A builder of fine-wire wedge bonders fits each machine to one customer's line. This customer bonds flat strips and needs an indexer. It must take strips one at a time from a full magazine, carry each under the bond head, hold it still, and put it into a second magazine with no operator. In front of the track an operator bonds odd pieces by hand, heated and at the same working height. The bonder's camera finds the exact position of each strip.

The unit stands on a flat face in the bonder, on four M8 bolts (234 × 674 mm) and two 8 mm dowels 724 mm apart. Strips run 158 mm above that face, in a channel 89 mm wide. The bonder supplies 230 V, 0.8 bar of vacuum, a field bus and a stop circuit, and its hood guards moving parts. When the stop circuit opens, drives and heat must go off and the magazines must stay where they are. The room is clean and dry.

The maker is a precision machine and sheet-metal shop. It makes no moulds or dies, and one fitter with hand tools and an arbor press builds each unit.

| Need | Target or limit |
|---|---|
| Volume | 30 a year |
| Strips | 127–254 mm long, 0.5–1.2 mm thick, up to 0.2 kg |
| Magazine | 3 kg full, 128–130 mm high, slot pitch from 5 mm, top slot up to 110 mm above the foot |
| Speed | strip 300 mm/s, magazine 30 mm/s |
| Hold at bond site | at least 300 N, shortest strip |
| Manual place | 45 × 185 mm, up to 150 °C |
| Hand load on controls | 100 N |
| Room, without magazines | 1,450 × 800 mm; 480 mm above and 260 mm below the mounting face |
| Mass | up to 75 kg, hoisted |
| Power | up to 600 W |

---

**What has to move, and how hard**

A 0.2 kg strip sliding on steel drags with about 0.6 N (0.2 × 9.81 × 0.3), so the strip drive is about reach and position. The magazine is the heavy load: 3 kg, plus about 2.9 kg of moving parts, is 58 N. The hardest load is the operator's 100 N on a clamp handle.

**Three short strokes instead of one long one**

The magazine mouths lie 868 mm apart. One gripper serving both would need about 700 mm of travel, and the next strip would wait for its return. Driven belts under the strip would need no return, but they can slip and lose the position. I use three grippers in line, with 100, 370 and 98 mm of travel. One can fetch while another holds a strip at the bond site. The widest gap between neighbouring fingers at handover is 65 mm, so a 127 mm strip bridges it. The price is that the end grippers need several strokes per strip.

**A belt for the strip, a screw for the magazine**

A screw of 3 mm lead would have to turn at 6,000 rpm to give 300 mm/s. A 24-tooth T2.5 pulley moves 60 mm a turn and needs 300 rpm. A 0.44 N m stepper gives 46 N at that pulley (0.44 / 0.00955), against a rating of 30 N. Accelerating about 0.45 kg at 3 m/s² takes 1.4 N. Each carriage runs on a wide miniature rail of size 9.

For the magazine a belt would need a brake. A Tr12 × 3 screw has a lead angle of 5.2°, so it holds its load if thread friction exceeds about 0.09. At a friction of 0.15, lifting 58 N takes 0.08 N m from another 0.44 N m motor, coupled 1:1. At 30 mm/s it turns at 600 rpm. A pair of angular-contact bearings carries the screw at the top, and a sliding journal below lets it grow.

**Gripping an edge without bending it**

The fingers hold the strip 4 to 9 mm from its rear edge, beside the track. The lower jaw passes under the rear guide and the upper jaw over it, so the guide is a bridge on four posts. The posts stand clear of the jaws' ranges.

A fixed lower finger would either catch the strip or leave a gap into which the upper one bends it. So the whole gripper floats on a pin. Open, its lower finger rests 0.5 mm under the track. When the upper finger meets the strip, the lower one rises to it, a turn of 0.67° at 43 mm.

A 12 N push solenoid works 18 mm from the jaw's pivot, and the fingers lie 31.5 mm out. Less about 2.5 N of return spring, the grip is (12 − 2.5) × 18 / 31.5 = 5.4 N. At a friction of 0.2 on two faces that pulls 2.2 N. An analogue sensor reads the jaw gap and tells a strip from none.

**A finger between strips 5 mm apart**

The end grippers' fingers reach 88 mm from the carriage's middle and enter the magazines by up to 23 mm at the entry and 14 mm at the exit. Their tips taper from 2.5 to 1.5 mm. With 1.2 mm strips at 5 mm pitch, about 0.5 mm remains above the open upper finger. The fingers are hardened, ground tool steel and are screwed on as wear parts. A lift may move only while its gripper is at home.

**A track that holds the strip flat**

Three ground stainless plates, 5.8 mm thick, lie on two aluminium risers. Only the middle plate has to suit the bond site. A clamp from above would stand in the bond head's way, so vacuum holds the strip. One 1.2 mm port feeds a relief of 56 × 108 mm, 0.05 mm deep, which the shortest strip covers. At 0.8 bar the pull is 0.08 × 56 × 108 = 484 N. Seams and track ends are bevelled, and the guides flare, so that no leading edge catches.

**Standing and clamping the magazine**

The shelf travels from 125 mm below the track to 60 mm above it. The lower part serves every slot, and the rest brings the magazine up to hand. An acetal strip locates its foot, and acetal uprights back it.

A hand lever presses a sprung pad on top with 21 to 29 N, depending on magazine height. Two 40 N ball plungers latch the lever in 90° dimples 13.1 mm from its pivot. They hold 80 × 13.1 = 1.05 N m against the pad's 29 × 31 = 0.90 N m.

A 100 N push against the open stop acts 55 mm out, and the heel bears 6 to 8 mm behind the pivot. The 5 mm pin then sees up to 1.0 kN (100 × 55 / 6 + 100), or 26 MPa in double shear. The fork's upper M4 screw carries about 0.4 kN; the softest stainless one yields at 1.8 kN. The two rail blocks, 44 mm apart, see about 450 N each.

**A hot plate next to a cold track**

An aluminium block with two 200 W cartridges stands on four ceramic spacers, which pass only about 18 W (4 × 0.0025 W/mm K × 57 mm² × 130 K / 4 mm). Block and plate weigh about 0.7 kg, so 150 °C takes about 3.5 minutes before losses (0.7 × 900 × 130 / 400). Screwed down hard, the block would strain as it grows. So one pin stands in a hole and one in a slot, and wave washers hold it down. The exchangeable plate has 72 suction holes.

**Frame and making**

At 30 a year without moulds or dies, the frame is milled 6061 plate: a 20 mm base, a 20 mm deck, and a 12 mm drive beam on separate supports. Smaller blocks are milled from sawn stock. Covers, sheet brackets and track plates are laser-cut 304, bent or ground as needed. Locating pins fix the joints that set alignment. Where two pins stand far apart, the second enters a slot, so their pitch need not be exact. Linear guides, motors, belts, lead screws, sensors and electrical modules are bought.

**Leads and the stop circuit**

Three small cable chains serve the carriages, and one hangs under each shelf. The stop circuit opens a safety relay, which cuts all five motors and three solenoids and drops the heaters' contactor. The modules face the lids of two boxes, so they are reached from below. The lifts' anodised joints can't be relied on to earth them, so each side plate has a lead of its own to the base plate.

**Assembly and service**

The drive beam is built on the bench and goes on the base before the deck. Grippers, track and heated station follow. Each lift is built and aligned as a unit, then bolted to the base and rear beam. Belts are tensioned by sliding the idlers' blocks under the beam. The valve block slides out to the front once its two screws, its tubes and its cable are off.

**Check against the brief**

- Volume: met in method, with no moulds or dies.
- Mounting: bolts 234 × 674 mm, dowels 724 mm apart, strips and manual place 158 mm up, channel 89 mm wide. Met.
- Strips: the length range is met at every handover. So is the weight, with 2.2 N of pull for 1.2 N of drag and acceleration. Grip on the thinnest and thickest is to be tested.
- Magazine: weight (0.08 of 0.44 N m at standstill), height (the pad serves 127 to 130.5 mm) and slot reach (125 mm for 110) are met. Entry at 5 mm pitch is to be tested, because 0.5 mm must cover strip sag and lift error. If it doesn't, the finger tips must be thinner.
- Speed: static torque is ample. Torque at 300 and 600 rpm is to be tested.
- Hold: 484 N calculated, if the strip seals. To be tested with bowed strips.
- Manual place: 52 × 208 mm, with 190 mm clear between screws; size met. Evenness at 150 °C is to be tested.
- Hand load: met at the clamp levers, shut or open. The handle's 8 mm rod governs: 100 N at the grip's end bends it with 121 MPa (100 × 61 / 50.3), and soft stainless yields at about 200. The clipped-in switches and controller are still to be pressed with 100 N.
- Room: 1,292 × 700 mm, 428 mm above with the lever open at the top, and 228 mm below where the exit chain hangs lowest. Met.
- Mass: my budget was 57 kg, and the pieces add up to about 65 kg. Under the limit, to be weighed. M8 threads in the deck and the rear beam take the hoist's eyes.
- Power: heaters take 400 W. The 24 V supply can give 240 W, so full load would be 640 W before losses, over the limit. The real draw must be added up and measured; if it passes 600 W, the heaters need smaller cartridges.
- Stop: the relay cuts drives and heat. Holding the magazine relies on screw friction, to be tested under vibration. Should it creep, the lift motors need brakes.

Weak spots I accept: the carriages have no encoders, and a full motor step is 0.3 mm. They are homed once a strip, and the camera corrects the rest. The channel width is fixed. The clamp latch is not accepted yet: it has only a sixth in hand, which must cover the tolerances of pad and plunger springs, or the pad needs a softer spring. Before release, the continuity of the entry lift's earth lead must be measured.

design.py (build123d, millimetres) builds the pieces and their assembly, and ends with product, the parts list, where each made piece names the folder of its shop programs. Its other words: bodies: what moves as one, the first standing still; joins: how the copies of a body hold; joints: a tree, each at 0 in the pose drawn; stops: copies that meet at the end of a range; couples: gears, screws, belts and cables; followers: pushed along until they touch; springs: their two ends; cables: drawn only; order: each copy with the way it comes from, and how far; show: about six seconds of the product at work; stands: false if it is held, hung or bolted down; mounted: what a wall, door or bench holds; slings: cloth or cord fast to two bodies; part_of: the larger machine; carries: the load of its use; yearly: how many are made in a year; spec: the ratings, loads, sizes and flows of such a product; drives: what moves each axis; tools: tool points with their payload; tolerances: datums, sizes and fits that matter, by piece. Part 1 of 5:

FILE: design.py
"""Magazine-to-magazine indexer for a wedge bonder: two lifts, three belt-driven grippers, a track and a heated station."""

import functools
import math
from collections import defaultdict
from contextlib import contextmanager
from typing import NamedTuple

from build123d import *


UP, DOWN, FRONT, REAR, FAR, NEAR = (Vector(v) for v in ((0, 0, 1), (0, 0, -1), (1, 0, 0), (-1, 0, 0), (0, 1, 0), (0, -1, 0)))
CAP, BUTTON, FLAT = "ISO4762", "ISO7380", "ISO10642"
PITCH = {2: 0.4, 2.5: 0.45, 3: 0.5, 4: 0.7, 5: 0.8, 6: 1.0, 8: 1.25, 12: 1.75}
CORE = {2: 1.6, 2.5: 2.05, 3: 2.5, 4: 3.3, 5: 4.2, 6: 5.0, 8: 6.8, 12: 10.2}
CLEAR = {2: 2.4, 2.5: 2.9, 3: 3.4, 4: 4.5, 5: 5.5, 6: 6.6, 8: 9.0}
COUNTERBORE = {2.5: 5.2, 3: 6.2, 4: 7.8, 5: 9.5, 6: 11.0, 8: 15.0}
HEAD = {CAP: {2: (3.8, 2), 2.5: (4.5, 2.5), 3: (5.5, 3), 4: (7, 4), 5: (8.5, 5), 6: (10, 6)}, BUTTON: {2.5: (4.7, 1.4), 3: (5.7, 1.65), 4: (7.6, 2.2), 5: (9.5, 2.75)}}
KEY = {CAP: {2: 1.5, 2.5: 2, 3: 2.5, 4: 3, 5: 4, 6: 5}, BUTTON: {2.5: 1.5, 3: 2, 4: 2.5, 5: 3}, FLAT: {2: 1.3, 2.5: 1.5, 3: 2, 4: 2.5, 5: 3}}
SINK = 2.24  # a countersunk head over its thread
LEAD_IN, TIGHT, SNUG = 0.3, 0.02, 0.01  # a lead-in; what a dowel's hole and a bearing's seat are under size
PIN_D, PIN_LONG, PINS_NEAR = 5, 12, 120  # the locating pins, half in each piece; two in round holes stand this far apart at most
PIN_DEEP, PIN_SLOT = PIN_LONG / 2 + 0.2, 2  # further apart, the second stands in a slot, and their pitch may be 1 out


class Screws(NamedTuple):
    """A bolted joint: the screws enter at `faces`, point along `way`, and reach their thread after `grip`."""

    kind: str
    d: float
    length: float
    way: Vector
    grip: float
    faces: list
    sunk: float = 0


class Pins(NamedTuple):
    """Two locating pins at `faces` of a joint: pressed into one piece, they point along `way` into the other. If they are far apart, the second stands in a slot."""

    way: Vector
    faces: list


def grid(xs, ys, zs):
    return [(x, y, z) for x in xs for y in ys for z in zs]


def both(v, about=0):
    return (about - v, about + v)


# ---- Frame. Origin: on the floor, under the middle of the track's rear edge
TRACK_Z = 300
BASE_X, BASE_Y, BASE_Z = (-268, 244), 420, (142, 162)
DECK_X, DECK_Y, DECK_Z = (0, 244), 416, (252, 272)
CORNER, DECK_STEP_X = 22, 148
BOX_Y, BOX_WIDE, BOX_HIGH, BOX_WALL, LID_HIGH = (-268, 82), 120, 235, 1.25, 8
FRONT_BOX_X, REAR_BOX_X = 190, BASE_X[0]  # the walls that lie on the base plate
BOX_HOLE_IN = 18
BOX_SPACER = (CLEAR[6], 14, DECK_Z[0] - BOX_HIGH)
BASE_WINDOWS = [((-234, -12), (-308, -20)), ((-234, -12), (20, 96)), ((-234, -12), (126, 302)), ((12, 168), (-314, -22)), ((12, 222), (126, 314)), ((-234, -125), (345, 396)), ((-234, -125), (-396, -358))]
HOST_BOLTS = grid((-112, 122), both(337), (BASE_Z[0],))
HOST_DOWELS = grid((-112,), both(362), (BASE_Z[1],))
HOST_DOWEL_D, HOST_SLOT = 8.02, 2  # a hole and a slot for the bonder's 8 m6 dowels, whose pitch may be 1 out
TIE_HOLES = [(189, -410, BASE_Z[1]), (237, -388, BASE_Z[1])]
LIFTING_EYES = grid((233,), both(380), DECK_Z[1:])  # M8; with those of the rear beam they lie round the centre of mass
SPOT_D, SPOT_DEEP, TOOTHED_T = 10, 0.3, 0.5  # under each earth lug a toothed washer lies on a spot face that is kept bare
SUPPORT_LONG, SUPPORT_THICK, SUPPORT_PITCH = 84, 16, 62
DECK_SUPPORTS = [(55, -337), (190, -337), (86, 0), (55, 337), (190, 337)]
BEAM_SUPPORT_X, BEAM_SUPPORT_PITCH, BEAM_SUPPORTS_Y = -53, 76, (-330, 0, 320)
REAR_BEAM_X, REAR_BEAM_Y, REAR_BEAM_TOP = (-268, -248), 549, 237
REAR_BEAM_MID = sum(REAR_BEAM_X) / 2
REAR_WINDOWS = [(-350, -260), (-200, 12), (80, 300)]
COVER_T = 1.5
REAR_COVER_X, REAR_COVER_Y, REAR_COVER_Z = (-266, -104), (-396, 342), REAR_BEAM_TOP + COVER_T
REAR_POSTS, EARTH_WAY, REAR_STUD = [(-162, 111), (-175, -340)], (-170, 284), (-175, 112, REAR_COVER_Z)
DUCT_X, DUCT_Y, DUCT_HIGH, DUCT_SLOT_PITCH = (-308, -268), (-352, 286), 40, 12.5
MAINS_GLAND = (-321, 30, BOX_HIGH)
DUCT_MID, DUCT_PORTS_Y = sum(DUCT_X) / 2, (-89.25, 38)
PORT_Z, PORT_D, REAR_PORTS_Y, FRONT_PORTS_Y = 202, 30, (-180, -125, -50, -10), (-150, -85)
GLAND_D, GLAND_PITCH, GLAND_HIGH, BOX_GLANDS = 12, 1.5, 22, grid((FRONT_BOX_X,), (-182, -117, 60), (PORT_Z,))  # for the leads of the heaters and the cut-out
TOP_HAT_OUT, TOP_HAT_Z, TOP_HAT_LONG, TOP_HAT_END = 56, 178, (330, 110), 10  # the rails hang on posts, so that the modules face the lids
TOP_HATS = [(REAR_BOX_X - TOP_HAT_OUT, -93, REAR), (FRONT_BOX_X + TOP_HAT_OUT, -200, FRONT), (FRONT_BOX_X + BOX_WIDE / 2, -2, NEAR)]  # middle, and the side where the leads come down; the supply's rail lies across its box
# Along the rail, across it, and deep
MODULES = {"Stepper driver": (24, 100, 68), "Solenoid driver": (24, 100, 68), "Bus coupler": (104, 100, 68), "Safety relay": (22.5, 99, 114.5), "Fuse terminal": (6, 62, 63), "Earth terminal": (8, 58, 47), "Mains terminal": (12, 93, 58), "Fuse holder": (17.5, 81, 65), "Contactor": (17.5, 85, 66), "Solid state relay": (22.5, 100, 100), "Power supply": (63, 125, 113.5)}
CLAMP_PITCH, CLAMP_IN, MODULE_BACK = 6, (24, 10), 5  # the modules' terminals, and their rows from the edge
SOCKETS = grid((-338, -302), BOX_Y[1:], (32,))  # for the bonder's stop circuit and bus
CONTROLLER_AT, CONTROLLER_CUT, CONTROLLER_DEEP = (FRONT_BOX_X + BOX_WIDE, -112, 125), 45, 80  # 48 x 48 to IEC 61554, in the wall that faces the operator
CLIP_T, LOOM_D, BUNDLE_D, TRUNK_D, LOOM_Y = 1, 17, 10, 5, (-222, 60)
CLINCH_HOLE, STUD_D, LID_STUD = 4.2, 4, (FRONT_BOX_X + BOX_WIDE / 2, -150, BOX_WALL)

# ---- Track
TRACK_X, TRACK_END, TRACK_SEAM, PLATE_T = (2, 103), 408, 135, 5.8
RISER_Z = (DECK_Z[1], TRACK_Z - PLATE_T)
REAR_RISER_X, FRONT_RISER_X = (3, 21), (80, 103)
SLOT_X, SLOT_Y = (25, 81), (129, 144)
STRIP_X, STRIP_T, STRIP_END = (81, 103), 1.5, 421
STRIP_MID = sum(STRIP_X) / 2
GUIDE_X, GUIDE_Z, GUIDE_SEAM, GUIDE_END = (-18, -8), (296, 304), 236, 416
GUIDE_MID, POST_LONG = sum(GUIDE_X) / 2, 24
GUIDE_POSTS_Y = (*both(GUIDE_SEAM), *both(GUIDE_END - POST_LONG / 2))
END_POST_X, END_POST_Z = (82, 102), (226, TRACK_Z)
POST_LIP, POST_FOOT = (2.5, 2), 1  # the guides bear on a lip of the posts, and these on the wall of a pocket in the drive beam
RAMP, EDGE_RAMP, FLARE, SEAM_FLARE = (8, 1), (2, 0.3), (10, 1.5), (4, 0.5)  # run and rise of the lead-ins, at the track's ends and at its seams
HOLD_DOWN, HOLD_DOWN_D, SEAL_SEAT = (15, 0, RISER_Z[1]), 1.2, (7.8, 1.2)  # the vacuum port of the bond site; its O-ring is squeezed by a fifth
RELIEF_X, RELIEF_Y, RELIEF_DEEP = (13, 69), 54, 0.05  # ground into the bond plate, under the middle of the shortest strip: 0.8 bar draws the strip on its floor with 480 N
SLOT_HOLES_X, SMALL_HOLE_X = (28, 79), 22

# ---- Heated station
STATION_X, STATION_Y, STATION_Z = (104, 244), (-251, 196), DECK_Z[1] + 25
STATION_TOP, UPTURN_Z, TONGUE_X, TONGUE_END = STATION_Z + COVER_T, 343, 157, 264
STATION_STUD = (214, 137, STATION_TOP)
STATION_POSTS = [(138, -171), (232, -170), (235, 66), (227, 137), (141, 133), (143, 247)]
HOT_X, HOT_Y = 167, -49
HOT_PLATE, HOT_BLOCK, HOT_Z = (52, 208), (56, 212), (DECK_Z[1] + 4, TRACK_Z - 6)
HOT_DOWELS = grid((HOT_X - 1,), both(98.5, HOT_Y), (HOT_Z[1],))
HEATER_X, HEATER_Z, HEATER_D, HEATER_LONG = HOT_X - 11, 285, 6.5, 60
PROBE_X, PROBE_Z, CUTOUT_Y, VACUUM_Y = HOT_X + 12, 281, -85, -25
HOT_PINS, HOT_PIN, HOT_PIN_OUT = grid((HOT_X,), (0, -148), DECK_Z[1:]), (4, 16), 9  # a hole and a slot: the block grows by 0.6 with heat
HOT_SCREWS, HOT_SHOULDER, HOT_PLAY, WAVE = grid(both(21, HOT_X), both(99, HOT_Y), DECK_Z[1:]), (5, 16, 4, 8, 9, 4), 0.8, (11, 0.7)  # shoulder, thread and head; wave washers hold the block down and let it slide
DECK_GLANDS, PROBE_WAY = grid((150,), both(133, HOT_Y), DECK_Z[:1]), (PROBE_X, 86, DECK_Z[1])
SUCTION = [(HOT_X - 15 + 12 * i + 6 * (k % 2), HOT_Y - 86.25 + 7.5 * k, TRACK_Z) for k in range(24) for i in range(3)]
SWITCHES, SWITCH_SIDE, SWITCH_CUT = [(221, -129), (221, -1)], 30, 31
BAY_X, BAY_Y, BAY_T = (128, 240), (-330, -200), 2
GUARD_Y, GUARD_X, GUARD_Z = (122, 144), 112, 317
BOARD_AT, BOARD_SIZE, BOARD_T, BOARD_HOLES = (142, 322, DECK_Z[1] + 5), (56, 100), 1.6, (24, 46)  # under the terminal strip
BOARD_POSTS = [(BOARD_AT[0] + x, BOARD_AT[1] + y) for x in both(BOARD_HOLES[0]) for y in both(BOARD_HOLES[1])]
TERMINALS, TERMINAL_PITCH, TERMINAL_X = 16, 5.08, 14
VALVE_AT, INLET = (90, 108, BASE_Z[1]), (104, 70, BASE_Z[1])  # the valves and their filter slide out to the front, past the end of the box
EYE_T, EYE_Y, EYE_Z, EYE_AT = 2.5, (-405, -378), 345, (78, -389, 360)
EYE_X = EYE_AT[0]

# ---- Gripper drives
BEAM_X, BEAM_Z = (-100, -4), (246, 258)
RAIL_X, RAIL_END, RAIL_PITCH, RAIL_WIDE, RAIL_HIGH = -34, 417, 30, 18, 7  # wide miniature rail MGW9
RAIL_SEAM, RAIL_GAP, RAIL_HOLE = 240, 1, 3.5  # each carriage has a rail of its own, and none crosses a seam
RAIL_SEAT, RAIL_PLAY = 1, 0.5  # each rail lies in a groove, against one wall
RAIL_Z = BEAM_Z[1] - RAIL_SEAT
BLOCK_LONG, BLOCK_TOP = 39, RAIL_Z + 12
BELT_X, BELT_Z, PULLEY_D, PULLEY_TEETH, BELT_PITCH, BELT_BACK, TOOTH = -67, (263, 269), 18.6, 24, 2.5, 0.6, 0.7
FLANGE_D, PULLEY_Z, IDLER_TOP, IDLER_SEAT = 22, (260.5, 281), 271, 261.5
IDLER_D = PULLEY_D - 2 * TOOTH  # the belt's teeth run on the idler's plain tread
IDLER_BORE, IDLER_WAY, IDLER_RIMS, IDLER_STACK = 13 - SNUG, 11.2, (1.5, 1.2), 8
PIN_FOOT, PIN_COLLAR, PIN_SEAT, PIN_THREAD = (6.03, 7.5), (7.5, IDLER_SEAT - BEAM_Z[0]), (5, 7.9), 7  # diameters and lengths
MOTOR_SIDE, MOTOR_LONG, MOTOR_HOLES, MOTOR_PILOT = 42, 48, 15.5, 22  # NEMA 17
TENSION_PITCH, TENSION_T = 15.5, 8
SWITCH_LONG = 40
CLAMP_TEETH, CLAMP_GROOVE, SQUEEZE, BELT_CLAMP_Z = 6, 1.5, 0.1, (262.3, 279)  # the clamp's ribs stand between the teeth of the T2.5 belt
CLAMP_Y, LUG, BUFFER_D, BUFFER_HIGH, BUFFER_X = -12, 4, 8, 12, -14
HOME = 2  # each home switch lies this near to the inner buffer, and stays on up to it


class Run(NamedTuple):
    """One gripper axis: where its pulleys, its carriage and its chain lie along the track."""

    name: str
    idler: float
    pulley: float
    at: float
    ends: tuple
    reach: int  # toward which magazine its fingers point
    chain_x: float
    chain_bend: float
    chain_fixed: float

    @property
    def home(self):
        return self.ends[1] - HOME if self.reach < 0 else self.ends[0] + HOME

    @property
    def tail(self):
        """The way from the chain's bend to its ends."""
        return math.copysign(1, self.chain_fixed - self.chain_bend)


AXES = (
    Run("entry", -399, -264, -367, (-369, -269), -1, -146, -228, -335),
    Run("middle", -228, 182, -196, (-197, 173), 0, -120, 2, -24),
    Run("exit", 229, 364, 271, (262, 360), 1, -146, 204, 306),
)
ENTRY_HOME, EXIT_HOME = (a.home - a.at for a in AXES[::2])
GROMMET_D, GROMMETS = 14, [(x, y, REAR_BEAM_TOP) for x, y in [EARTH_WAY] + [(a.chain_x, a.chain_fixed + 26 * a.tail) for a in AXES]]
RAIL_HOLES_Y = [RAIL_PITCH * (k - 13.5) for k in range(28)]
BUFFERS_Y = [y for a in AXES for y in (a.ends[0] - LUG - BUFFER_D / 2, a.ends[1] + LUG + BUFFER_D / 2)]

# ---- Gripper. Origin: on the floor, under the middle of the jaws
SADDLE_X, SADDLE_Y, SADDLE_FOOT = (-50, -19), BLOCK_LONG / 2, 262
SEAT_X, SEAT_Y, SEAT_Z = (-70, SADDLE_X[1]), (-42, -24), (283, 288)  # carries the chain's arm
PLATE_X, PLATE_Y, PLATE_Z = (-73, -19.5), 13.5, (283, 289)
BELT_FACE, CLAMP_SPAN = BELT_X + PULLEY_D / 2 + BELT_BACK, both(CLAMP_TEETH * BELT_PITCH / 2, CLAMP_Y)
MINI_BORE, MINI_D, MINI_WIDE, MINI_FLANGE, MINI_HUB = 3, 7, 3, (8.1, 0.8), 0.4  # flanged bearings 683, whose inner rings stand out
MINI_GAP = MINI_FLANGE[1] + MINI_HUB
END_PLAY, WIDTH_BAND = 0.06, 0.02  # of the rocker and of the carriage plate between their bearings; each width that sets it is held to plus or minus the band
SADDLE_SLOT = PLATE_Y + MINI_GAP + END_PLAY / 2
# The gripper floats on its saddle. Open, it rests on a set screw with the lower finger under the track; as the upper finger meets the strip, the lower one rises to it
FLOAT_X, FLOAT_Z, FLOAT_GAP, DROP, CHEEK, REST_X = -44.5, sum(PLATE_Z) / 2, 0.4, 0.5, 5.5, -23.5
SADDLE_TOP, FLOAT_PIN = 281.5, 36
FLOAT_LOCK, LOCK_BOSS = (FLOAT_X, 11, PLATE_Z[1] + 3), 5  # both pins are pushed through their bearings by hand, and each is locked by a set screw
FLOAT_TURN = round(math.degrees(math.atan(FLOAT_GAP / (FLOAT_X - BELT_FACE))), 2)
PIVOT_X, PIVOT_Z, FORK_Y, FORK_SLOT, PIVOT_BOSS = -33, 301, 12, 8, 3.5
FORK_X, ROCKER_Y = both(CHEEK, PIVOT_X), FORK_SLOT - MINI_GAP - END_PLAY / 2
ROCKER_Z, ROCKER_TOP, TAIL_X = (302, 308), 311.5, -64
JAW_X, JAW_TIP, JAW_Y, JAW_T, LOWER_JAW_T = (-4, 1), 1.5, 12, 4, 3
JAW_DOWEL_D, JAW_DOWELS = 2.5, grid(both(4.5, PIVOT_X), (0,), (ROCKER_TOP + JAW_T,))
STRIP, JAW_OPEN = 0.8, 3  # the fingers grip strips of 0.5 to 1.2 by the rear edge; they are parallel on this one, and open from there by this angle
FINGER_X, FINGER_Z, FINGER_BEVEL = sum(JAW_X) / 2, (TRACK_Z - DROP, TRACK_Z - DROP + STRIP), (2, 0.7)
FINGER_HIGH = FINGER_Z[0] - PLATE_Z[1] - LOWER_JAW_T
RISE = round(math.degrees(DROP / (FINGER_X - FLOAT_X)), 2)  # the gripper floats so far to meet a strip
FINGER_REACH, TIP_LONG, TIP_HIGH = 88, 26, (1.5, 2.5)  # the tips go 12 or more into a magazine, between strips at a pitch of 5 or more
FLAG_X, FLAG_D, FLAG_HIGH, FLAG_SHANK = -59, 6, 12, (3, 6)  # a stepped steel pin, whose head the jaw sensor sees
SENSOR_X, SENSOR_Z = (-71.5, -55.5), ROCKER_Z[1] + FLAG_HIGH + 1  # it measures the gap: 0.4 shut on nothing, 0.8 to 1.4 on a strip, over 2 when open
JAW_SHUT = math.degrees(math.asin(STRIP / (JAW_X[1] - PIVOT_X)))
JAW_TURN = JAW_OPEN + JAW_SHUT
OPENED = Pos(PIVOT_X, 0, PIVOT_Z) * Rot(0, -JAW_OPEN, 0) * Pos(-PIVOT_X, 0, -PIVOT_Z)
SOLENOID_X, SOLENOID_D, SOLENOID_HIGH, PLUNGER_R = -51, 19, 11, 1.5
PLUNGER_Z = [PIVOT_Z + (ROCKER_Z[0] - PIVOT_Z - PLUNGER_R) / math.cos(a) + (PIVOT_X - SOLENOID_X) * math.tan(a) for a in map(math.radians, (-JAW_OPEN, JAW_SHUT))]
SHUT = round(PLUNGER_Z[1] - PLUNGER_Z[0] - 0.01, 2)  # the plunger's stroke
BRACKET_X, BRACKET_Y, BRACKET_Z = (PLATE_X[0], -65, -44), 9, (318, 325)
SPRING_D, SPRING_SEAT, SPRING_Z = 3.8, (SOLENOID_X + 0.2, 2), (305.2, 320.2)
SPRING_WIRE, SPRING_FITTED, SPRING_FREE = 0.4, 15, 19.5
ARM_Y, ARM_T, CHAIN_WIDE, CHAIN_HIGH, CHAIN_PITCH = SEAT_Y, 2, 22, 14, 17
ARM_MID, ARM_TOP = -32, SEAT_Z[1] + ARM_T

# ---- Lifts. Origin: on the floor, in the plane of the lead screw; +y points away from the track
LIFT_Y, LIFT_ENDS = 541, (175, 360)
LIFTS = (("entry", -1, 344, 0), ("exit", 1, 358, 50))  # side, height of the shelf, angle of the lever
SCREW_X, SCREW_D, SCREW_LEAD = -56, 12, 3
COLUMN_X, COLUMN_Y, COLUMN_Z = (-100, -88), (-111, 34), (90, 445)
SIDE_Y, SIDE_TOP, SHIELD_T = (-121, -111), 448, 3
SIDE_MID = sum(SIDE_Y) / 2
GUSSET_T, LIFT_RAIL_X, LIFT_RAIL_Z, LIFT_RAIL_WIDE = 12, COLUMN_X[1] - RAIL_SEAT, (105, 415), 15
HEAD_Z, FOOT_Z, BLOCK_X, BLOCK_Y = (420, 445), (90, 104), (COLUMN_X[1], -32), 34
BEARING_D, BEARING_BORE, BEARING_WIDE, SPIGOT = 22, 8, 7, 1.5
BEARINGS_Z = HEAD_Z[1] - SPIGOT - 2 * BEARING_WIDE
END_FLOAT = 1  # the screw's lower journal, g6, slides so far each way in its bearing, between its shoulder and a washer
SCREW_END = FOOT_Z[1] - BEARING_WIDE - 2 * END_FLOAT
MOUNT_TOP, COUPLING_Z = 483, (452, 476)
HUB_SCREWS = grid((0,), (6.25,), (COUPLING_Z[0] + 4, COUPLING_Z[1] - 4))  # the coupling's clamp screws lie across its hubs, beside the shafts
TOWER, TOWER_WALL, TOWER_TOP, CAP_T, SEAT_T = (48, 52), 2, 554, 12, 6
INSIDE = [v - 2 * TOWER_WALL - 0.2 for v in TOWER]
CAP_NOTCH, CAP_CABLE, CAP_WAY = (SCREW_X - 2, -8), (SCREW_X - 9, -15.5), 12.5
LIFT_BUFFER_X, LIMITS = -39, [(-24, 119), (-24, 406)]
ANGLE_Y, ANGLE_X, STUD_AT, STUD_SIDE, GAP_EYE = -157, -4, (-62, 362), 14, (-137, 387)
BLUE_SOCKET, BLUE_THREAD = (-20, SIDE_Y[0] + 7.5, 533), 8
# moving with the shelf, whose top is z = 0
SLIDE_X, SLIDE_Y, SLIDE_Z, SLIDE_BLOCKS = (LIFT_RAIL_X + 16, -31), 30, (-59, 48), (-21, 23)
BACK_X, SHELF_Y, SHELF_T, SHELF_TIP, SPINE_X = (-31, -19), (-107, 105), 12, 68, 18
BACK_TOP, BACK_SEAT, BACK_DIP = 136, 126, 104
BACK_MID = sum(BACK_X) / 2
EARS_Y, EAR_WIDE, EAR_T, EAR_ANGLE, EAR_LONG = (-91.5, 62), 25, 3, 35, 42
UPRIGHTS_Y, UPRIGHT_T, UPRIGHT_Z = (-87, 61), 8, (8, 124)
# The magazine is 128 to 130 high and stands against the uprights. Its foot has a groove 12.2 x 6.5, 2.9 from its rear face, for the locating strip, and its slots begin 3 from that face and are 3 deep at most
STOP_X, STOP_Y, STOP_T, LIP_X, LIP_T = -2, -24, 6, (6, SHELF_TIP), 3
LEVER_Y, LEVER_AT, LEVER_HALF, LEVER_WIDE, LEVER_LONG, LEVER_OPEN = -58, (-39, 154), 8, 12, 66, 50
DETENT_AT, DIMPLE_D, LEVER_EDGE, BALL_D, HANDLE_R = (13, 1.5), 3.6, 0.8, 4.5, 55  # shut, the balls sit in dimples of 90 degrees; open, under the chamfered edges
BALL_OUT = (LEVER_WIDE - DIMPLE_D) / 2 + BALL_D / math.sqrt(2)
FLAG_TIP, BARRIER_Z = (-21.5, 3.5), (128, 139, 163)  # the beam, 3 under the barrier's top, is broken only within 6 degrees of shut
PAD_X, PAD_FREE, PAD_TRAVEL, PAD_AT, PAD_GUIDE = (21, 37), 127, 3.5, 31, 24
PAD_SHOULDER, PAD_POCKET = (4, 16, 3, 6, 7, 3), (8, 6)  # shoulder, thread and head
PAD_SPRING_D, PAD_WIRE, PAD_FITTED, PAD_SPRING_FREE = 7.5, 0.9, 13, 17.5  # 21 N on the lowest magazine, 29 N on the highest
PAD_ROOT = (PAD_AT, 0, PAD_POCKET[1] - LEVER_HALF)
CLAMP_X, CLAMP_WIDE, CLAMP_Z = (-47, -19), 36, (94, 162)
HANG_X, HANG_R, HANG_WIDE, HANG_Z, HANG_EAR = -2, 31, 26, 44, 12

# ---- Bolted joints: frame
DECK_HOLES = [(x + s, y) for x, y in DECK_SUPPORTS for s in both(SUPPORT_PITCH / 2)]
BEAM_HOLES = [(x, y) for y in BEAM_SUPPORTS_Y for x in both(BEAM_SUPPORT_PITCH / 2, BEAM_SUPPORT_X)]
DECK_FEET = Screws(CAP, 6, 25, UP, 20, [(x, y, BASE_Z[0]) for x, y in DECK_HOLES], 7)
DECK_DOWN = Screws(CAP, 6, 25, DOWN, 20, [(x, y, DECK_Z[1]) for x, y in DECK_HOLES], 6.5)
BEAM_FEET = Screws(CAP, 5, 25, UP, 20, [(x, y, BASE_Z[0]) for x, y in BEAM_HOLES], 6)
BEAM_DOWN = Screws(CAP, 5, 16, DOWN, 12, [(x, y, BEAM_Z[1]) for x, y in BEAM_HOLES], 5.5)
REAR_FEET = Screws(CAP, 6, 25, UP, 20, grid((REAR_BEAM_MID,), (-375, -245, 25, 375), (BASE_Z[0],)), 7)
REAR_COVER_BEAM = Screws(BUTTON, 4, 10, DOWN, COVER_T, grid((REAR_BEAM_MID,), (-340, -121, 98, 318), (REAR_COVER_Z,)))
REAR_COVER_POSTS = Screws(BUTTON, 4, 8, DOWN, COVER_T, [(x, y, REAR_COVER_Z) for x, y in REAR_POSTS])
VALVE_DOWN = Screws(CAP, 4, 25, DOWN, 16, grid(both(28, VALVE_AT[0]), (VALVE_AT[1],), (VALVE_AT[2] + 16,)))
LUG_T, LUG_Z = 0.8, TOOTHED_T - SPOT_DEEP
DECK_LUGS = {"entry bay": (110, -262, 90), "exit bay": (160, 404, 170), "deck": (216, 208, -90), "deck to cover": (212, 32, -90)}  # place and angle
BASE_LUGS = {"entry bundle": (-25, -386, 180), "exit bundle": (-25, 386, 180), "base to duct": (-112, 111, -90), "base to bonder": (-112, 314, -90), "base to lift": (-80, 408, -20), "base to entry lift": (-80, -408, 180), "base to deck": (140, 0, 90), "base to mains": (170, 10, 90), "base to cover": (-140, 111, -90)}
DECK_EARTHS = Screws(BUTTON, 4, 8, DOWN, LUG_T + TOOTHED_T, [(x, y, DECK_Z[1] + LUG_Z + LUG_T) for x, y, _ in DECK_LUGS.values()])
BASE_EARTHS = Screws(BUTTON, 4, 8, DOWN, LUG_T + TOOTHED_T, [(x, y, BASE_Z[1] + LUG_Z + LUG_T) for x, y, _ in BASE_LUGS.values()])
HOT_EARTH = Screws(BUTTON, 4, 8, UP, LUG_T + TOOTHED_T, [(150, -55, HOT_Z[0] - TOOTHED_T - LUG_T)])
STRAP_SCREW = Screws(CAP, 5, 10, REAR, 0, [(DECK_X[1], HOT_Y, sum(DECK_Z) / 2)])  # for the operator's wrist strap
BUNDLE_CLIPS = Screws(BUTTON, 4, 8, DOWN, CLIP_T, grid((49,), both(408), (BASE_Z[1] + CLIP_T,)))
TRUNK_CLIP = Screws(BUTTON, 4, 8, DOWN, CLIP_T, [(139, 206, DECK_Z[1] + CLIP_T)])
LOOM_POSTS = grid(REAR_BEAM_X[1:], LOOM_Y, (186.5,))
LOOM_CLIPS = Screws(BUTTON, 4, 8, REAR, CLIP_T, [(x + STATION_Z - DECK_Z[1] + CLIP_T, y, z) for x, y, z in LOOM_POSTS])
BOX_SCREWS_Y, BASE_MID = (-195, 0), sum(BASE_Z) / 2
REAR_BOX_LOW = Screws(BUTTON, 5, 12, FRONT, BOX_WALL, grid((REAR_BOX_X - BOX_WALL,), BOX_SCREWS_Y, (BASE_MID,)))
FRONT_BOX_LOW = Screws(BUTTON, 5, 12, REAR, BOX_WALL, grid((FRONT_BOX_X + BOX_WALL,), BOX_SCREWS_Y, (BASE_MID,)))
HUNG = [Plane((x, y, TOP_HAT_Z), x_dir=DOWN, z_dir=way).location for x, y, way in TOP_HATS]
TOP_HAT_UP = [Screws(BUTTON, 5, 8, UP, 1, [tuple((at * Pos(1, v, 0)).position) for at in rails for v in both(long / 2 - TOP_HAT_END)]) for rails, long in zip((HUNG[:1], HUNG[1:]), TOP_HAT_LONG)]
REAR_BOX_TOP = Screws(BUTTON, 5, 12, FRONT, BOX_WALL, grid((REAR_BOX_X - BOX_WALL,), (-210, 22), (212,)))
BOX_HOLES_Y = (BOX_Y[0] + BOX_HOLE_IN, BOX_Y[1] - BOX_HOLE_IN)
BOX_HANGERS_Y = (-185, 40)
FRONT_BOX_TOP = Screws(CAP, 6, 30, UP, DECK_Z[0] - BOX_HIGH + BOX_WALL, grid((FRONT_BOX_X + BOX_HOLE_IN,), BOX_HANGERS_Y, (BOX_HIGH - BOX_WALL,)))
DUCT_DOWN = Screws(BUTTON, 4, 8, DOWN, 1.5, grid((DUCT_MID,), BOX_HOLES_Y, (BOX_HIGH + 1.5,)))
LID_UP = [Screws(CAP, 4, 10, UP, LID_HIGH, grid((x + 8, x + BOX_WIDE - 8), (BOX_Y[0] + 8, BOX_Y[1] - 8), (0,)), 4.5) for x in (REAR_BOX_X - BOX_WIDE, FRONT_BOX_X)]

# ---- Bolted joints: track and station
RISERS_DOWN = [Screws(CAP, 4, 25, DOWN, RISER_Z[1] - RISER_Z[0], grid((sum(x) / 2,), (-365, -225, -70, 70, 225, 365), (RISER_Z[1],)), 5) for x in (REAR_RISER_X, FRONT_RISER_X)]
PLATES_DOWN = Screws(FLAT, 3, 10, DOWN, PLATE_T, grid((8,), (*both(TRACK_SEAM - 9), *both(TRACK_SEAM + 9), *both(TRACK_END - 13)), (TRACK_Z,)), 0.3)  # sunk, so that the strip passes over them
STRIPS_DOWN = Screws(CAP, 3, 14, DOWN, PLATE_T + STRIP_T, grid((STRIP_MID,), (*both(TRACK_SEAM - 6), *both(TRACK_SEAM + 6)), (TRACK_Z + STRIP_T,)))
STRIP_ENDS = Screws(CAP, 3, 8, DOWN, STRIP_T, grid((STRIP_MID,), both(TRACK_END + 6), (TRACK_Z + STRIP_T,)))
EYE_DOWN = Screws(CAP, 3, 16, DOWN, PLATE_T + STRIP_T + EYE_T, [(STRIP_MID, -392, TRACK_Z + STRIP_T + EYE_T)])
FAR_STRIP_DOWN = Screws(BUTTON, 3, 14, DOWN, PLATE_T + STRIP_T, [(STRIP_MID, 392, TRACK_Z + STRIP_T)])
END_POSTS = [Screws(CAP, 4, 16, NEAR * s, 12, grid((STRIP_MID,), (s * (TRACK_END + 12),), (262, 280)), 4.5) for s in (-1, 1)]
EYE_SCREWS = Screws(CAP, 2.5, 14, FRONT, 11, grid((EYE_X - 11,), both(7, EYE_AT[1]), EYE_AT[2:]))
EYE_SET = Screws(BUTTON, 3, 6, DOWN, 0, [(98, -400, EYE_Z + EYE_T / 2)])
STATION_DOWN = Screws(BUTTON, 4, 8, DOWN, COVER_T, [(x, y, STATION_TOP) for x, y in STATION_POSTS])
BAY_DOWN = Screws(FLAT, 3, 8, DOWN, BAY_T, grid((BAY_X[0] + 6, BAY_X[1] - 6), (BAY_Y[0] + 6, BAY_Y[1] - 6), (DECK_Z[1],)))
GUARD_DOWN = Screws(BUTTON, 4, 10, DOWN, 2, grid((GUARD_X + 12,), both(5, sum(GUARD_Y) / 2), (DECK_Z[1] + 2,)))
HOT_PLATE_DOWN = Screws(CAP, 3, 8, DOWN, 6, grid((HOT_X + 8,), both(98.5, HOT_Y), (TRACK_Z,)), 3.3)
CUTOUT_UP = Screws(CAP, 3, 6, UP, 0.8, grid((HOT_X + 4,), both(12, CUTOUT_Y), (HOT_Z[0] - 0.8,)))
HEATER_LOCKS = [(HOT_X - HOT_BLOCK[0] / 2, HOT_Y + s * (HOT_BLOCK[1] / 2 - 20), HEATER_Z) for s in (-1, 1)]
BOARD_DOWN = Screws(BUTTON, 3, 12, DOWN, 5 + BOARD_T, [(x, y, BOARD_AT[2] + BOARD_T) for x, y in BOARD_POSTS])

# ---- Bolted joints: gripper drives
RAIL_DOWN = Screws(CAP, 3, 8, DOWN, RAIL_HIGH, grid((RAIL_X,), RAIL_HOLES_Y, (RAIL_Z + RAIL_HIGH,)), 4.5)
SPARE_SCREW = Screws(CAP, 3, 8, DOWN, 0, [(-52.5, -52, BEAM_Z[1])])
MOTORS_DOWN = Screws(CAP, 3, 12, DOWN, 12, [p for a in AXES for p in grid(both(MOTOR_HOLES, BELT_X), both(MOTOR_HOLES, a.pulley), (BEAM_Z[1],))], 4)
TENSION_DOWN = Screws(BUTTON, 3, 20, DOWN, 12, grid(both(TENSION_PITCH, BELT_X), [a.idler for a in AXES], (BEAM_Z[1],)))
POSTS_UP = Screws(CAP, 4, 20, UP, 12 - POST_FOOT, grid((GUIDE_MID,), [y + s for y in GUIDE_POSTS_Y for s in both(6)], (BEAM_Z[0],)))
GUIDES_DOWN = Screws(CAP, 3, 12, DOWN, GUIDE_Z[1] - GUIDE_Z[0], grid((GUIDE_MID,), [y + s for y in GUIDE_POSTS_Y for s in both(6)], (GUIDE_Z[1],)))
SADDLE_DOWN = Screws(CAP, 3, 10, DOWN, SADDLE_TOP - BLOCK_TOP, grid(both(10.5, RAIL_X), both(6), (SADDLE_TOP,)), 5.1)  # the block's threads are 3 deep
BELT_CLAMP = Screws(CAP, 2.5, 10, FRONT, 4.3, grid((BELT_FACE - 4.3,), both(4, CLAMP_Y), (274,)))
FORK_UP = Screws(FLAT, 2.5, 10, UP, 6, grid((PIVOT_X,), both(4.5), (PLATE_Z[0],)))
SOLENOID_UP = Screws(FLAT, 2.5, 10, UP, 6, grid((SOLENOID_X,), both(6), (PLATE_Z[0],)))
BRACKET_UP = Screws(FLAT, 3, 12, UP, 6, grid((sum(BRACKET_X[:2]) / 2,), both(4.5), (PLATE_Z[0],)))
LOWER_JAW_DOWN = Screws(CAP, 2.5, 8, DOWN, LOWER_JAW_T, grid((REST_X,), both(7), (PLATE_Z[1] + LOWER_JAW_T,)))
FINGER_UP = Screws(FLAT, 2, 6, UP, LOWER_JAW_T, grid((FINGER_X,), both(8), (PLATE_Z[1],)))
FINGER_DOWN = Screws(FLAT, 2, 10, DOWN, ROCKER_TOP + JAW_T - FINGER_Z[1] - FINGER_HIGH, grid((FINGER_X,), both(8), (ROCKER_TOP + JAW_T,)))  # the fingers are wear parts
UPPER_JAW_DOWN = Screws(CAP, 2.5, 6, DOWN, JAW_T, grid((PIVOT_X,), both(8), (ROCKER_TOP + JAW_T,)), 1.5)
JAW_SENSOR_DOWN = Screws(CAP, 2, 6, DOWN, 5, [(sum(BRACKET_X[:2]) / 2, 0, SENSOR_Z + 5)], 2.2)
ARM_DOWN = Screws(BUTTON, 3, 6, DOWN, ARM_T, grid((-42, -27), (ARM_MID,), (ARM_TOP,)))
PLUG_DOWN = Screws(CAP, 2.5, 12, DOWN, 8, [(-75, ARM_MID, ARM_TOP + 8)])


def chain_screws(axis):
    """The screws of a carriage chain: on the arm, and on the rear cover."""
    tail = axis.chain_fixed + 6 * axis.tail
    return (Screws(CAP, 2.5, 6, DOWN, 2, grid(both(5, axis.chain_x), (ARM_MID,), (ARM_TOP + 2,))), Screws(CAP, 2.5, 6, DOWN, 2, grid(both(5, axis.chain_x), (tail,), (REAR_COVER_Z + 2,))))


# ---- Bolted joints: lifts
SIDE_TO_BASE = Screws(CAP, 6, 25, NEAR, 10, grid((-72, -44), (SIDE_Y[1],), (BASE_MID,)))
SIDE_TO_COLUMN = Screws(CAP, 5, 20, FAR, 10, grid((sum(COLUMN_X) / 2,), (SIDE_Y[0],), (110, 205, 335, 410)))
FOOT_UP = Screws(FLAT, 4, 16, UP, 6, grid((-48, -20), (SIDE_MID,), (COLUMN_Z[0] - 6,)))
COLUMN_TO_GUSSET = Screws(CAP, 5, 16, REAR, 12 - RAIL_SEAT, grid((LIFT_RAIL_X,), (0,), (180, 300, 380)), 5.5)
BEAM_TO_GUSSET = Screws(CAP, 5, 30, FRONT, 20, grid((REAR_BEAM_X[0],), (0,), (171, 186)))
LIFT_RAIL = Screws(CAP, 3, 12, REAR, 10, grid((LIFT_RAIL_X + 10,), (0,), range(120, 401, 40)), 4.5)
HEAD_TO_COLUMN = Screws(CAP, 5, 20, FRONT, 12, grid((COLUMN_X[0],), both(24), (sum(HEAD_Z) / 2,)))
FOOT_TO_COLUMN = Screws(CAP, 5, 20, FRONT, 12, grid((COLUMN_X[0],), both(24), (sum(FOOT_Z) / 2,)))
MOTOR_UP = Screws(CAP, 3, 60, UP, MOUNT_TOP - HEAD_Z[0], grid(both(MOTOR_HOLES, SCREW_X), both(MOTOR_HOLES), (HEAD_Z[0],)), 7)
END_WASHER_UP = Screws(BUTTON, 5, 8, UP, 1, [(0, 0, SCREW_END - 1)])  # about the lead screw's axis
TOWER_LOW = Screws(BUTTON, 3, 8, FRONT, TOWER_WALL + 0.1, grid((SCREW_X - TOWER[0] / 2,), both(9), (HEAD_Z[1] + 8,)))
TOWER_HIGH = TOWER_LOW._replace(faces=grid((SCREW_X - TOWER[0] / 2,), both(7), (TOWER_TOP - SEAT_T / 2,)))
CAP_HOLES = grid(both(18.5, SCREW_X), both(17), (TOWER_TOP + CAP_T,))
CAP_DOWN = Screws(CAP, 3, 14, DOWN, CAP_T, CAP_HOLES[1:], 3.3)
CAP_LOW = Screws(BUTTON, 3, 8, DOWN, 2, [(*CAP_HOLES[0][:2], TOWER_TOP + 2)])
SHIELD_ON = Screws(BUTTON, 4, 10, FAR, SHIELD_T, grid((-37,), (SIDE_Y[0] - SHIELD_T,), (352, 428)))
BLUE_ON = Screws(CAP, 3, 14, NEAR, 15, grid((-7, 19), (SIDE_Y[0] + 15,), (522.5,)), 4)
STUD_ON = Screws(CAP, 5, 20, NEAR, 10, [(STUD_AT[0], SIDE_Y[1], STUD_AT[1])])
ANGLE_ON = Screws(BUTTON, 5, 12, FAR, EYE_T, [(STUD_AT[0], ANGLE_Y - EYE_T, STUD_AT[1])])
GAP_EYE_ON = Screws(CAP, 2.5, 14, REAR, 11, grid((ANGLE_X + 11,), both(7, GAP_EYE[0]), GAP_EYE[1:]))
CLIP_ON = Screws(BUTTON, 3, 8, FAR, 3, [(-68, SIDE_Y[0] - 3, 434)])
SIDE_EARTH = Screws(BUTTON, 4, 8, FAR, LUG_T + TOOTHED_T, [(-72, SIDE_Y[0] - LUG_Z - LUG_T, 292)])
ENTRY_EARTH = SIDE_EARTH._replace(faces=[(-72, SIDE_EARTH.faces[0][1], 222)])  # under the drive beam, clear of the entry carriage's arm
HANG_FIXED = Screws(CAP, 4, 10, UP, 2, grid((HANG_X - 2 * HANG_R - HANG_EAR,), both(9.5), (FOOT_Z[0] - 2,)))
HANG_MOVING = Screws(BUTTON, 4, 8, UP, 2, grid((HANG_X - HANG_EAR,), both(9.5), (-SHELF_T - 2,)))
SLIDE_ON = Screws(CAP, 3, 25, REAR, SLIDE_X[1] - SLIDE_X[0], grid((SLIDE_X[1],), both(12.5), [z + s for z in SLIDE_BLOCKS for s in both(10)]), 20.5)
NUT_UP = Screws(CAP, 4, 12, UP, 5, grid((SCREW_X,), both(16.5), (SLIDE_Z[0] - 5,)))
BACK_ON = Screws(CAP, 5, 16, REAR, 12, grid((BACK_X[1],), both(23.5), (12, 41)), 5.5)
SHELF_ON = Screws(CAP, 5, 16, FRONT, 12, grid((BACK_X[0],), (-92, -45, 45, 92), (-SHELF_T / 2,)), 5.5)
LIP_ON = Screws(FLAT, 3, 10, FAR, LIP_T, grid((18, 56), (SHELF_Y[0] - LIP_T,), (-SHELF_T / 2,)))
STOP_DOWN = Screws(CAP, 3, 10, DOWN, STOP_T, grid((STOP_X,), (STOP_Y - 61.5, STOP_Y, STOP_Y + 61.5), (STOP_T,)), 3.2)
STOP_PINS = grid((STOP_X,), both(72, STOP_Y), (0,))
UPRIGHTS_ON = Screws(CAP, 3, 12, REAR, UPRIGHT_T, grid((BACK_X[1] + UPRIGHT_T,), UPRIGHTS_Y, (25, 76)), 3.3)
EARS_DOWN = Screws(BUTTON, 4, 10, DOWN, EAR_T, grid((BACK_MID,), [y + s for y in EARS_Y for s in both(7)], (BACK_TOP + EAR_T,)))
CLAMP_ON = Screws(CAP, 4, 16, REAR, 12, grid((BACK_X[1],), (LEVER_Y,), (101, 117)), 4.5)
BARRIER_ON = Screws(CAP, 2.5, 20, FRONT, 15, grid((CLAMP_X[0] - 15,), both(4, LEVER_Y), (sum(BARRIER_Z[:2]) / 2,)))

# ---- Pinned joints
BEAM_PINS = [Pins(UP, grid((BEAM_SUPPORT_X,), BEAM_SUPPORTS_Y[::2], (z,))) for z in (BASE_Z[1], BEAM_Z[0])]
DECK_PINS = [Pins(UP, [(x, y, z) for x, y in DECK_SUPPORTS[::3]]) for z in (BASE_Z[1], DECK_Z[0])]
RISER_PINS = [Pins(UP, grid((sum(x) / 2,), both(300), DECK_Z[1:])) for x in (REAR_RISER_X, FRONT_RISER_X)]
BASE_PINS = Pins(FAR, grid((-20, -58), SIDE_Y[:1], (BASE_MID,)))
COLUMN_PINS = Pins(NEAR, grid((sum(COLUMN_X) / 2,), SIDE_Y[1:], (125, 240)))
HEAD_PINS, FOOT_PINS = (Pins(FRONT, grid(COLUMN_X[1:], both(15), (sum(z) / 2,))) for z in (HEAD_Z, FOOT_Z))
SLIDE_PINS = Pins(FRONT, grid(SLIDE_X[1:], both(23.5), (26.5,)))


def moved(screws, by=(0, 0, 0), side=1):
    """The same joint, mirrored across the track's middle if side is -1, and then shifted."""
    way = Vector(screws.way.X, side * screws.way.Y, screws.way.Z)
    return screws._replace(way=way, faces=[(x + by[0], side * y + by[1], z + by[2]) for x, y, z in screws.faces])


# ---- Features, for use inside BuildPart
def box(x, y, z, mode=Mode.ADD):
    with Locations(tuple(sum(span) / 2 for span in (x, y, z))):
        Box(*(abs(b - a) for a, b in (x, y, z)), mode=mode)


def outline(axis, corners, at):
    """A sketch across `axis`. Corners are (u, v) or (u, v, radius): x, y for "z"; y, z for "x"; x, z for "y"."""
    with BuildSketch() as sketch:
        with BuildLine():
            Polyline(*[c[:2] for c in corners], close=True)
        make_face()
        for c in (c for c in corners if len(c) > 2):
            fillet(sketch.vertices().sort_by_distance((*c[:2], 0))[0], c[2])
    return {"z": Plane.XY.offset(at), "x": Plane.YZ.offset(at), "y": Plane.XZ.offset(-at)}[axis] * sketch.sketch


def prism(axis, corners, span, mode=Mode.ADD):
    extrude(outline(axis, corners, min(span)), abs(span[1] - span[0]), dir={"x": FRONT, "y": FAR, "z": UP}[axis], mode=mode)


def frame(u, v, *radius):
    return [(u[0], v[0], *radius), (u[1], v[0], *radius), (u[1], v[1], *radius), (u[0], v[1], *radius)]


def octagon(u, v, c):
    return [(u[0] + c, v[0]), (u[1] - c, v[0]), (u[1], v[0] + c), (u[1], v[1] - c), (u[1] - c, v[1]), (u[0] + c, v[1]), (u[0], v[1] - c), (u[0], v[0] + c)]


def pocket(axis, u, v, span, radius):
    prism(axis, frame(u, v, radius), span, Mode.SUBTRACT)


def along(points, way, start=0):
    return Locations(*[Plane(Vector(p) + way * start, z_dir=way).location for p in points])


def rods(points, way, d, length, start=0, mode=Mode.ADD):
    with along(points, way, start + length / 2):
        Cylinder(d / 2, length, mode=mode)


def holes(points, way, d, depth, start=0):
    rods(points, way, d, depth, start, Mode.SUBTRACT)


def countersinks(points, way, d, to, start=0):
    with along(points, way, start + (d - to) / 4):
        Cone(d / 2, to / 2, (d - to) / 2, mode=Mode.SUBTRACT)


def drilled(points, way, d, depth):
    """Blind holes that end in the drill's point."""
    holes(points, way, d, depth)
    with along(points, way, depth + 0.15 * d):
        Cone(d / 2, 0, 0.3 * d, mode=Mode.SUBTRACT)


def reamed(points, way, d, depth):
    holes(points, way, round(d - 0.2, 1), depth + 1.5)
    holes(points, way, d, depth)


def seats(points, way, d, depth):
    """Bearing seats and spigot bores, with their lead-in."""
    holes(points, way, d, depth)
    countersinks(points, way, d + 2 * LEAD_IN, d)


def slots(points, way, d, long, depth, lengthwise):
    planes = [Plane(p, x_dir=lengthwise, z_dir=way) for p in points]
    extrude([plane * face for plane in planes for face in slot_sketch(long + d, d).faces()], depth, dir=way, mode=Mode.SUBTRACT)


def slot_sketch(long, wide):
    with BuildSketch() as sketch:
        SlotOverall(long, wide)
    return sketch.sketch


def threads(points, way, d, depth, start=0):
    """Blind tapped holes, drilled three pitches deeper than the thread."""
    holes(points, way, CORE[d], depth + 3 * PITCH[d], start)
    holes(points, way, d, depth, start)


def tapped(*joints):
    for s in joints:
        threads(s.faces, s.way, s.d, s.length + s.sunk - s.grip + 2 * PITCH[s.d], s.grip)

def tapped_through(thickness, *joints):
    for s in joints:
        holes(s.faces, s.way, s.d, thickness, s.grip)


def cleared(*joints):
    for s in joints:
        holes(s.faces, s.way, CLEAR[s.d], s.grip)
        if s.kind == FLAT:
            countersinks(s.faces, s.way, SINK * s.d + 0.05 + 2 * s.sunk, CLEAR[s.d])
        elif s.sunk:
            holes(s.faces, s.way, COUNTERBORE.get(s.d, 4.3), s.sunk)


def pins_in(*joints):
    for s in joints:
        drilled(s.faces, -s.way, PIN_D - TIGHT, PIN_LONG / 2)


def on_pins(*joints):
    for s in joints:
        span = Vector(s.faces[-1]) - Vector(s.faces[0])
        apart = span.length > PINS_NEAR
        drilled(s.faces[:1] if apart else s.faces, s.way, PIN_D + TIGHT, PIN_DEEP)
        if apart:
            slots(s.faces[1:], s.way, PIN_D + TIGHT, PIN_SLOT, PIN_DEEP, span)


def pin_lock(at, d, z):
    """The thread for a set screw that bears from above on a gripper's pin at the height z."""
    threads([at], DOWN, d, at[2] - z - MINI_BORE / 2 + 0.2)


def spot_faces(s):
    holes(s.faces, s.way, SPOT_D, SPOT_DEEP, s.grip - SPOT_DEEP)


def ramp(x, y, toward, size):
    """Bevels a plate's upper edge at y; the plate lies `toward` of it."""
    run, rise = size
    prism("x", [(y, TRACK_Z), (y + toward * run, TRACK_Z), (y, TRACK_Z - rise)], x, Mode.SUBTRACT)


def flared(edge, back, span, leads):
    """The outline of a guide whose edge falls back at both ends."""
    (y0, y1), ((run0, rise0), (run1, rise1)), s = span, leads, math.copysign(1, back - edge)
    return [(back, y0), (edge + s * rise0, y0), (edge, y0 + run0), (edge, y1 - run1), (edge + s * rise1, y1), (back, y1)]


def clinched(thickness, *joints):
    for s in joints:
        holes(s.faces, s.way, CLINCH_HOLE, thickness, s.grip)


def folded(axis, path, span, t, radius=None):
    """Bent sheet: `path` is the middle of its thickness, seen along `axis`."""
    points, radius = [Vector(*p) for p in path], radius or t
    ways = [(b - a).normalized() for a, b in zip(points, points[1:])]
    sides = {1: [], -1: []}
    for p, a, b in zip(points, [ways[0], *ways], [*ways, ways[-1]]):
        shift, turn = UP.cross(a + b) * (t / 2 / (1 + a.dot(b))), a.cross(b).Z
        for s, corners in sides.items():
            q = p + shift * s
            corners.append((q.X, q.Y, radius + t * (s * turn < 0)) if abs(turn) > 1e-6 else (q.X, q.Y))
    prism(axis, sides[1] + sides[-1][::-1], span)


def turned(profile, mode=Mode.ADD):
    """A round body about the z axis, from its (radius, z) corners."""
    revolve(outline("y", profile, 0), Axis.Z, mode=mode)


def hexagon(at, way, flats, length, mode=Mode.ADD):
    with BuildSketch() as sketch:
        RegularPolygon(flats / 2, 6, major_radius=False)
    extrude(Plane(at, z_dir=way) * sketch.sketch, length, dir=way, mode=mode)


def handed(side):
    if side < 0:
        mirror(about=Plane.XZ, mode=Mode.REPLACE)


# ---- Frame
def make_base_plate():
    (x0, x1), y, notch = BASE_X, BASE_Y, (BOX_Y[0] - 7, BOX_Y[1] + 7)
    with BuildPart() as p:
        prism("z", [(x0, -y), (x1 - CORNER, -y), (x1, CORNER - y), (x1, notch[0]), (FRONT_BOX_X, notch[0], 6), (FRONT_BOX_X, notch[1], 6), (x1, notch[1]), (x1, y - CORNER), (x1 - CORNER, y), (x0, y)], BASE_Z)
        for u, v in BASE_WINDOWS:
            pocket("z", u, v, BASE_Z, 12)
        holes(HOST_BOLTS, UP, 8, 20)  # M8, for the bonder's four bolts
        holes(HOST_DOWELS[:1], DOWN, HOST_DOWEL_D, 20)
        slots(HOST_DOWELS[1:], DOWN, HOST_DOWEL_D, HOST_SLOT, 20, FAR)
        pins_in(BEAM_PINS[0], DECK_PINS[0], *[moved(BASE_PINS, (0, s * LIFT_Y, 0), s) for s in (-1, 1)])
        spot_faces(BASE_EARTHS)
        threads(TIE_HOLES + [(x, y, BASE_Z[1]) for x, y in REAR_POSTS], DOWN, 4, 10)
        holes([INLET], DOWN, 5, 20)  # M5, for the bonder's vacuum
        cleared(DECK_FEET, BEAM_FEET, REAR_FEET)
        tapped(VALVE_DOWN, BASE_EARTHS, BUNDLE_CLIPS, REAR_BOX_LOW, FRONT_BOX_LOW, *[moved(SIDE_TO_BASE, (0, s * LIFT_Y, 0), s) for s in (-1, 1)])
    return p.part


def support(long, high, pitch, d):
    with BuildPart() as p:
        box(both(long / 2), both(SUPPORT_THICK / 2), (0, high))
        pocket("y", both(pitch / 2 - 9), (14, high - 14), both(SUPPORT_THICK / 2), 8)  # cable way
        threads(grid(both(pitch / 2), (0,), (0,)), UP, d, 14)
        threads(grid(both(pitch / 2), (0,), (high,)), DOWN, d, 14)
        on_pins(Pins(UP, [(0, 0, 0)]))
        pins_in(Pins(UP, [(0, 0, high)]))
    return p.part


def make_deck_support():
    return support(SUPPORT_LONG - 6, DECK_Z[0] - BASE_Z[1], SUPPORT_PITCH, 6)


def make_beam_support():
    return support(SUPPORT_LONG + 6, BEAM_Z[0] - BASE_Z[1], BEAM_SUPPORT_PITCH, 5)


def make_rear_beam():
    with BuildPart() as p:
        box(REAR_BEAM_X, both(REAR_BEAM_Y), (BASE_Z[1], REAR_BEAM_TOP))
        for y in REAR_WINDOWS:
            pocket("x", y, (BASE_Z[1] + 12, REAR_BEAM_TOP - 18), REAR_BEAM_X, 10)
        threads(grid((REAR_BEAM_MID,), (*both(LIFT_Y - 4), *both(430)), (REAR_BEAM_TOP,)), DOWN, 8, 16)  # for lifting eyes
        threads(LOOM_POSTS, REAR, 4, 10)
        tapped(REAR_FEET, REAR_COVER_BEAM, REAR_BOX_TOP)
        cleared(*[moved(BEAM_TO_GUSSET, (0, y, 0)) for y in both(LIFT_Y)])
    return p.part


def make_rear_cover():
    (x0, x1), (y0, y1), z = REAR_COVER_X, REAR_COVER_Y, (REAR_BEAM_TOP, REAR_COVER_Z)
    with BuildPart() as p:
        prism("z", [(x0, y0, 3), (x1, y0, 3), (x1, -22, 2), (-133, -22, 3), (-133, 147, 3), (x1, 147, 2), (x1, y1, 3), (x0, y1, 3)], z)
        cleared(REAR_COVER_BEAM, REAR_COVER_POSTS)
        clinched(COVER_T, *[chain_screws(a)[1] for a in AXES])
        holes([REAR_STUD], DOWN, STUD_D, COVER_T)
        holes(GROMMETS, UP, GROMMET_D, COVER_T)
    return p.part


def make_box_spacer():
    bore, outside, high = BOX_SPACER
    with BuildPart() as p:
        turned([(bore / 2, 0), (outside / 2, 0), (outside / 2, high), (bore / 2, high)])
    return p.part


def make_deck():
    (x0, x1), y, top = DECK_X, DECK_Y, DECK_Z[1]
    near = [(x0, -TRACK_END), (DECK_STEP_X, -TRACK_END, 3), (DECK_STEP_X, -y), (x1 - CORNER, -y), (x1, CORNER - y)]
    with BuildPart() as p:
        prism("z", near + [(c[0], -c[1], *c[2:]) for c in near[::-1]], DECK_Z)
        for span in ((-318, -18), (18, 318)):
            pocket("z", (27, 74), span, DECK_Z, 10)
        pocket("z", (BAY_X[0] + 12, BAY_X[1] - 12), (BAY_Y[0] + 12, BAY_Y[1] - 12), DECK_Z, 10)
        pocket("z", (BAY_X[0] - 0.3, BAY_X[1] + 0.3), (BAY_Y[0] - 0.3, BAY_Y[1] + 0.3), (top - BAY_T, top), 5.3)
        pocket("z", (112, 194), (HOT_Y - 85, HOT_Y + 33), DECK_Z, 10)
        pocket("z", (152, 218), (100, 188), DECK_Z, 10)
        holes(grid((211,), both(393), (top,)), DOWN, 22, 20)
        holes([(x, y, top) for x, y in SWITCHES], DOWN, 26, 20)  # cable ways
        holes([PROBE_WAY], DOWN, 10, 20)
        holes(DECK_GLANDS, UP, GLAND_D, 20)
        holes([HOLD_DOWN], DOWN, 16, 20, RISER_Z[1] - top)  # room for the fitting
        holes(LIFTING_EYES, DOWN, 8, 20)
        threads(HOT_SCREWS, DOWN, HOT_SHOULDER[2], HOT_SHOULDER[3] + 1.5)
        drilled(HOT_PINS, DOWN, HOT_PIN[0] - TIGHT, HOT_PIN[1] - HOT_PIN_OUT + 1)
        on_pins(DECK_PINS[1])
        pins_in(*RISER_PINS)
        spot_faces(DECK_EARTHS)
        threads([(x, y, top) for x, y in STATION_POSTS], DOWN, 4, 10)
        cleared(DECK_DOWN)
        tapped(*RISERS_DOWN, BAY_DOWN, GUARD_DOWN, BOARD_DOWN, DECK_EARTHS, TRUNK_CLIP, STRAP_SCREW, *END_POSTS)
        tapped_through(20, FRONT_BOX_TOP)
    return p.part


# ---- Track
def make_rear_riser():
    with BuildPart() as p:
        box(REAR_RISER_X, both(TRACK_END), RISER_Z)
        holes([HOLD_DOWN], DOWN, *SEAL_SEAT)
        holes([HOLD_DOWN], DOWN, CORE[5], RISER_Z[1] - RISER_Z[0])
        holes([(*HOLD_DOWN[:2], RISER_Z[0])], UP, 5, 7)  # M5 vacuum port
        on_pins(RISER_PINS[0])
        cleared(RISERS_DOWN[0])
        tapped(PLATES_DOWN)
    return p.part


def make_front_riser():
    with BuildPart() as p:
        box(FRONT_RISER_X, both(TRACK_END), RISER_Z)
        on_pins(RISER_PINS[1])
        cleared(RISERS_DOWN[1])
        tapped(STRIPS_DOWN, EYE_DOWN, FAR_STRIP_DOWN, *END_POSTS)
    return p.part


def plate_ramps(seam, slot, toward):
    """Where a plate's edges are bevelled at a seam and at its slot: (span in x, y, which way the plate lies, size)."""
    return [((TRACK_X[0] - 1, TRACK_X[1] + 1), seam, toward, EDGE_RAMP), ((SLOT_X[0] + 1, SLOT_X[1] - 1), slot, toward, EDGE_RAMP)]


BOND_RAMPS = [r for s in (-1, 1) for r in plate_ramps(s * (TRACK_SEAM - 0.3), s * SLOT_Y[0], -s)]
END_RAMPS = {s: [*plate_ramps(s * (TRACK_SEAM + 0.3), s * SLOT_Y[1], s), ((TRACK_X[0] - 1, TRACK_X[1] + 1), s * TRACK_END, -s, RAMP)] for s in (-1, 1)}


def make_bond_plate():
    (x0, x1), y = TRACK_X, TRACK_SEAM - 0.3
    far = [(x1, y), (SLOT_X[1], y), (SLOT_X[1], SLOT_Y[0], 1), (SLOT_X[0], SLOT_Y[0], 1), (SLOT_X[0], y), (x0, y)]
    with BuildPart() as p:
        prism("z", far + [(c[0], -c[1], *c[2:]) for c in far[::-1]], (RISER_Z[1], TRACK_Z))
        for edge in BOND_RAMPS:
            ramp(*edge)
        box(RELIEF_X, both(RELIEF_Y), (TRACK_Z - RELIEF_DEEP, TRACK_Z), Mode.SUBTRACT)
        holes([HOLD_DOWN], UP, HOLD_DOWN_D, PLATE_T)
        holes(grid((15,), both(101), (TRACK_Z,)) + grid(SLOT_HOLES_X, both(121), (TRACK_Z,)), DOWN, 4.8, PLATE_T)
        holes(grid((SMALL_HOLE_X,), both(121), (TRACK_Z,)), DOWN, 2.4, PLATE_T)
        cleared(PLATES_DOWN, STRIPS_DOWN)
    return p.part
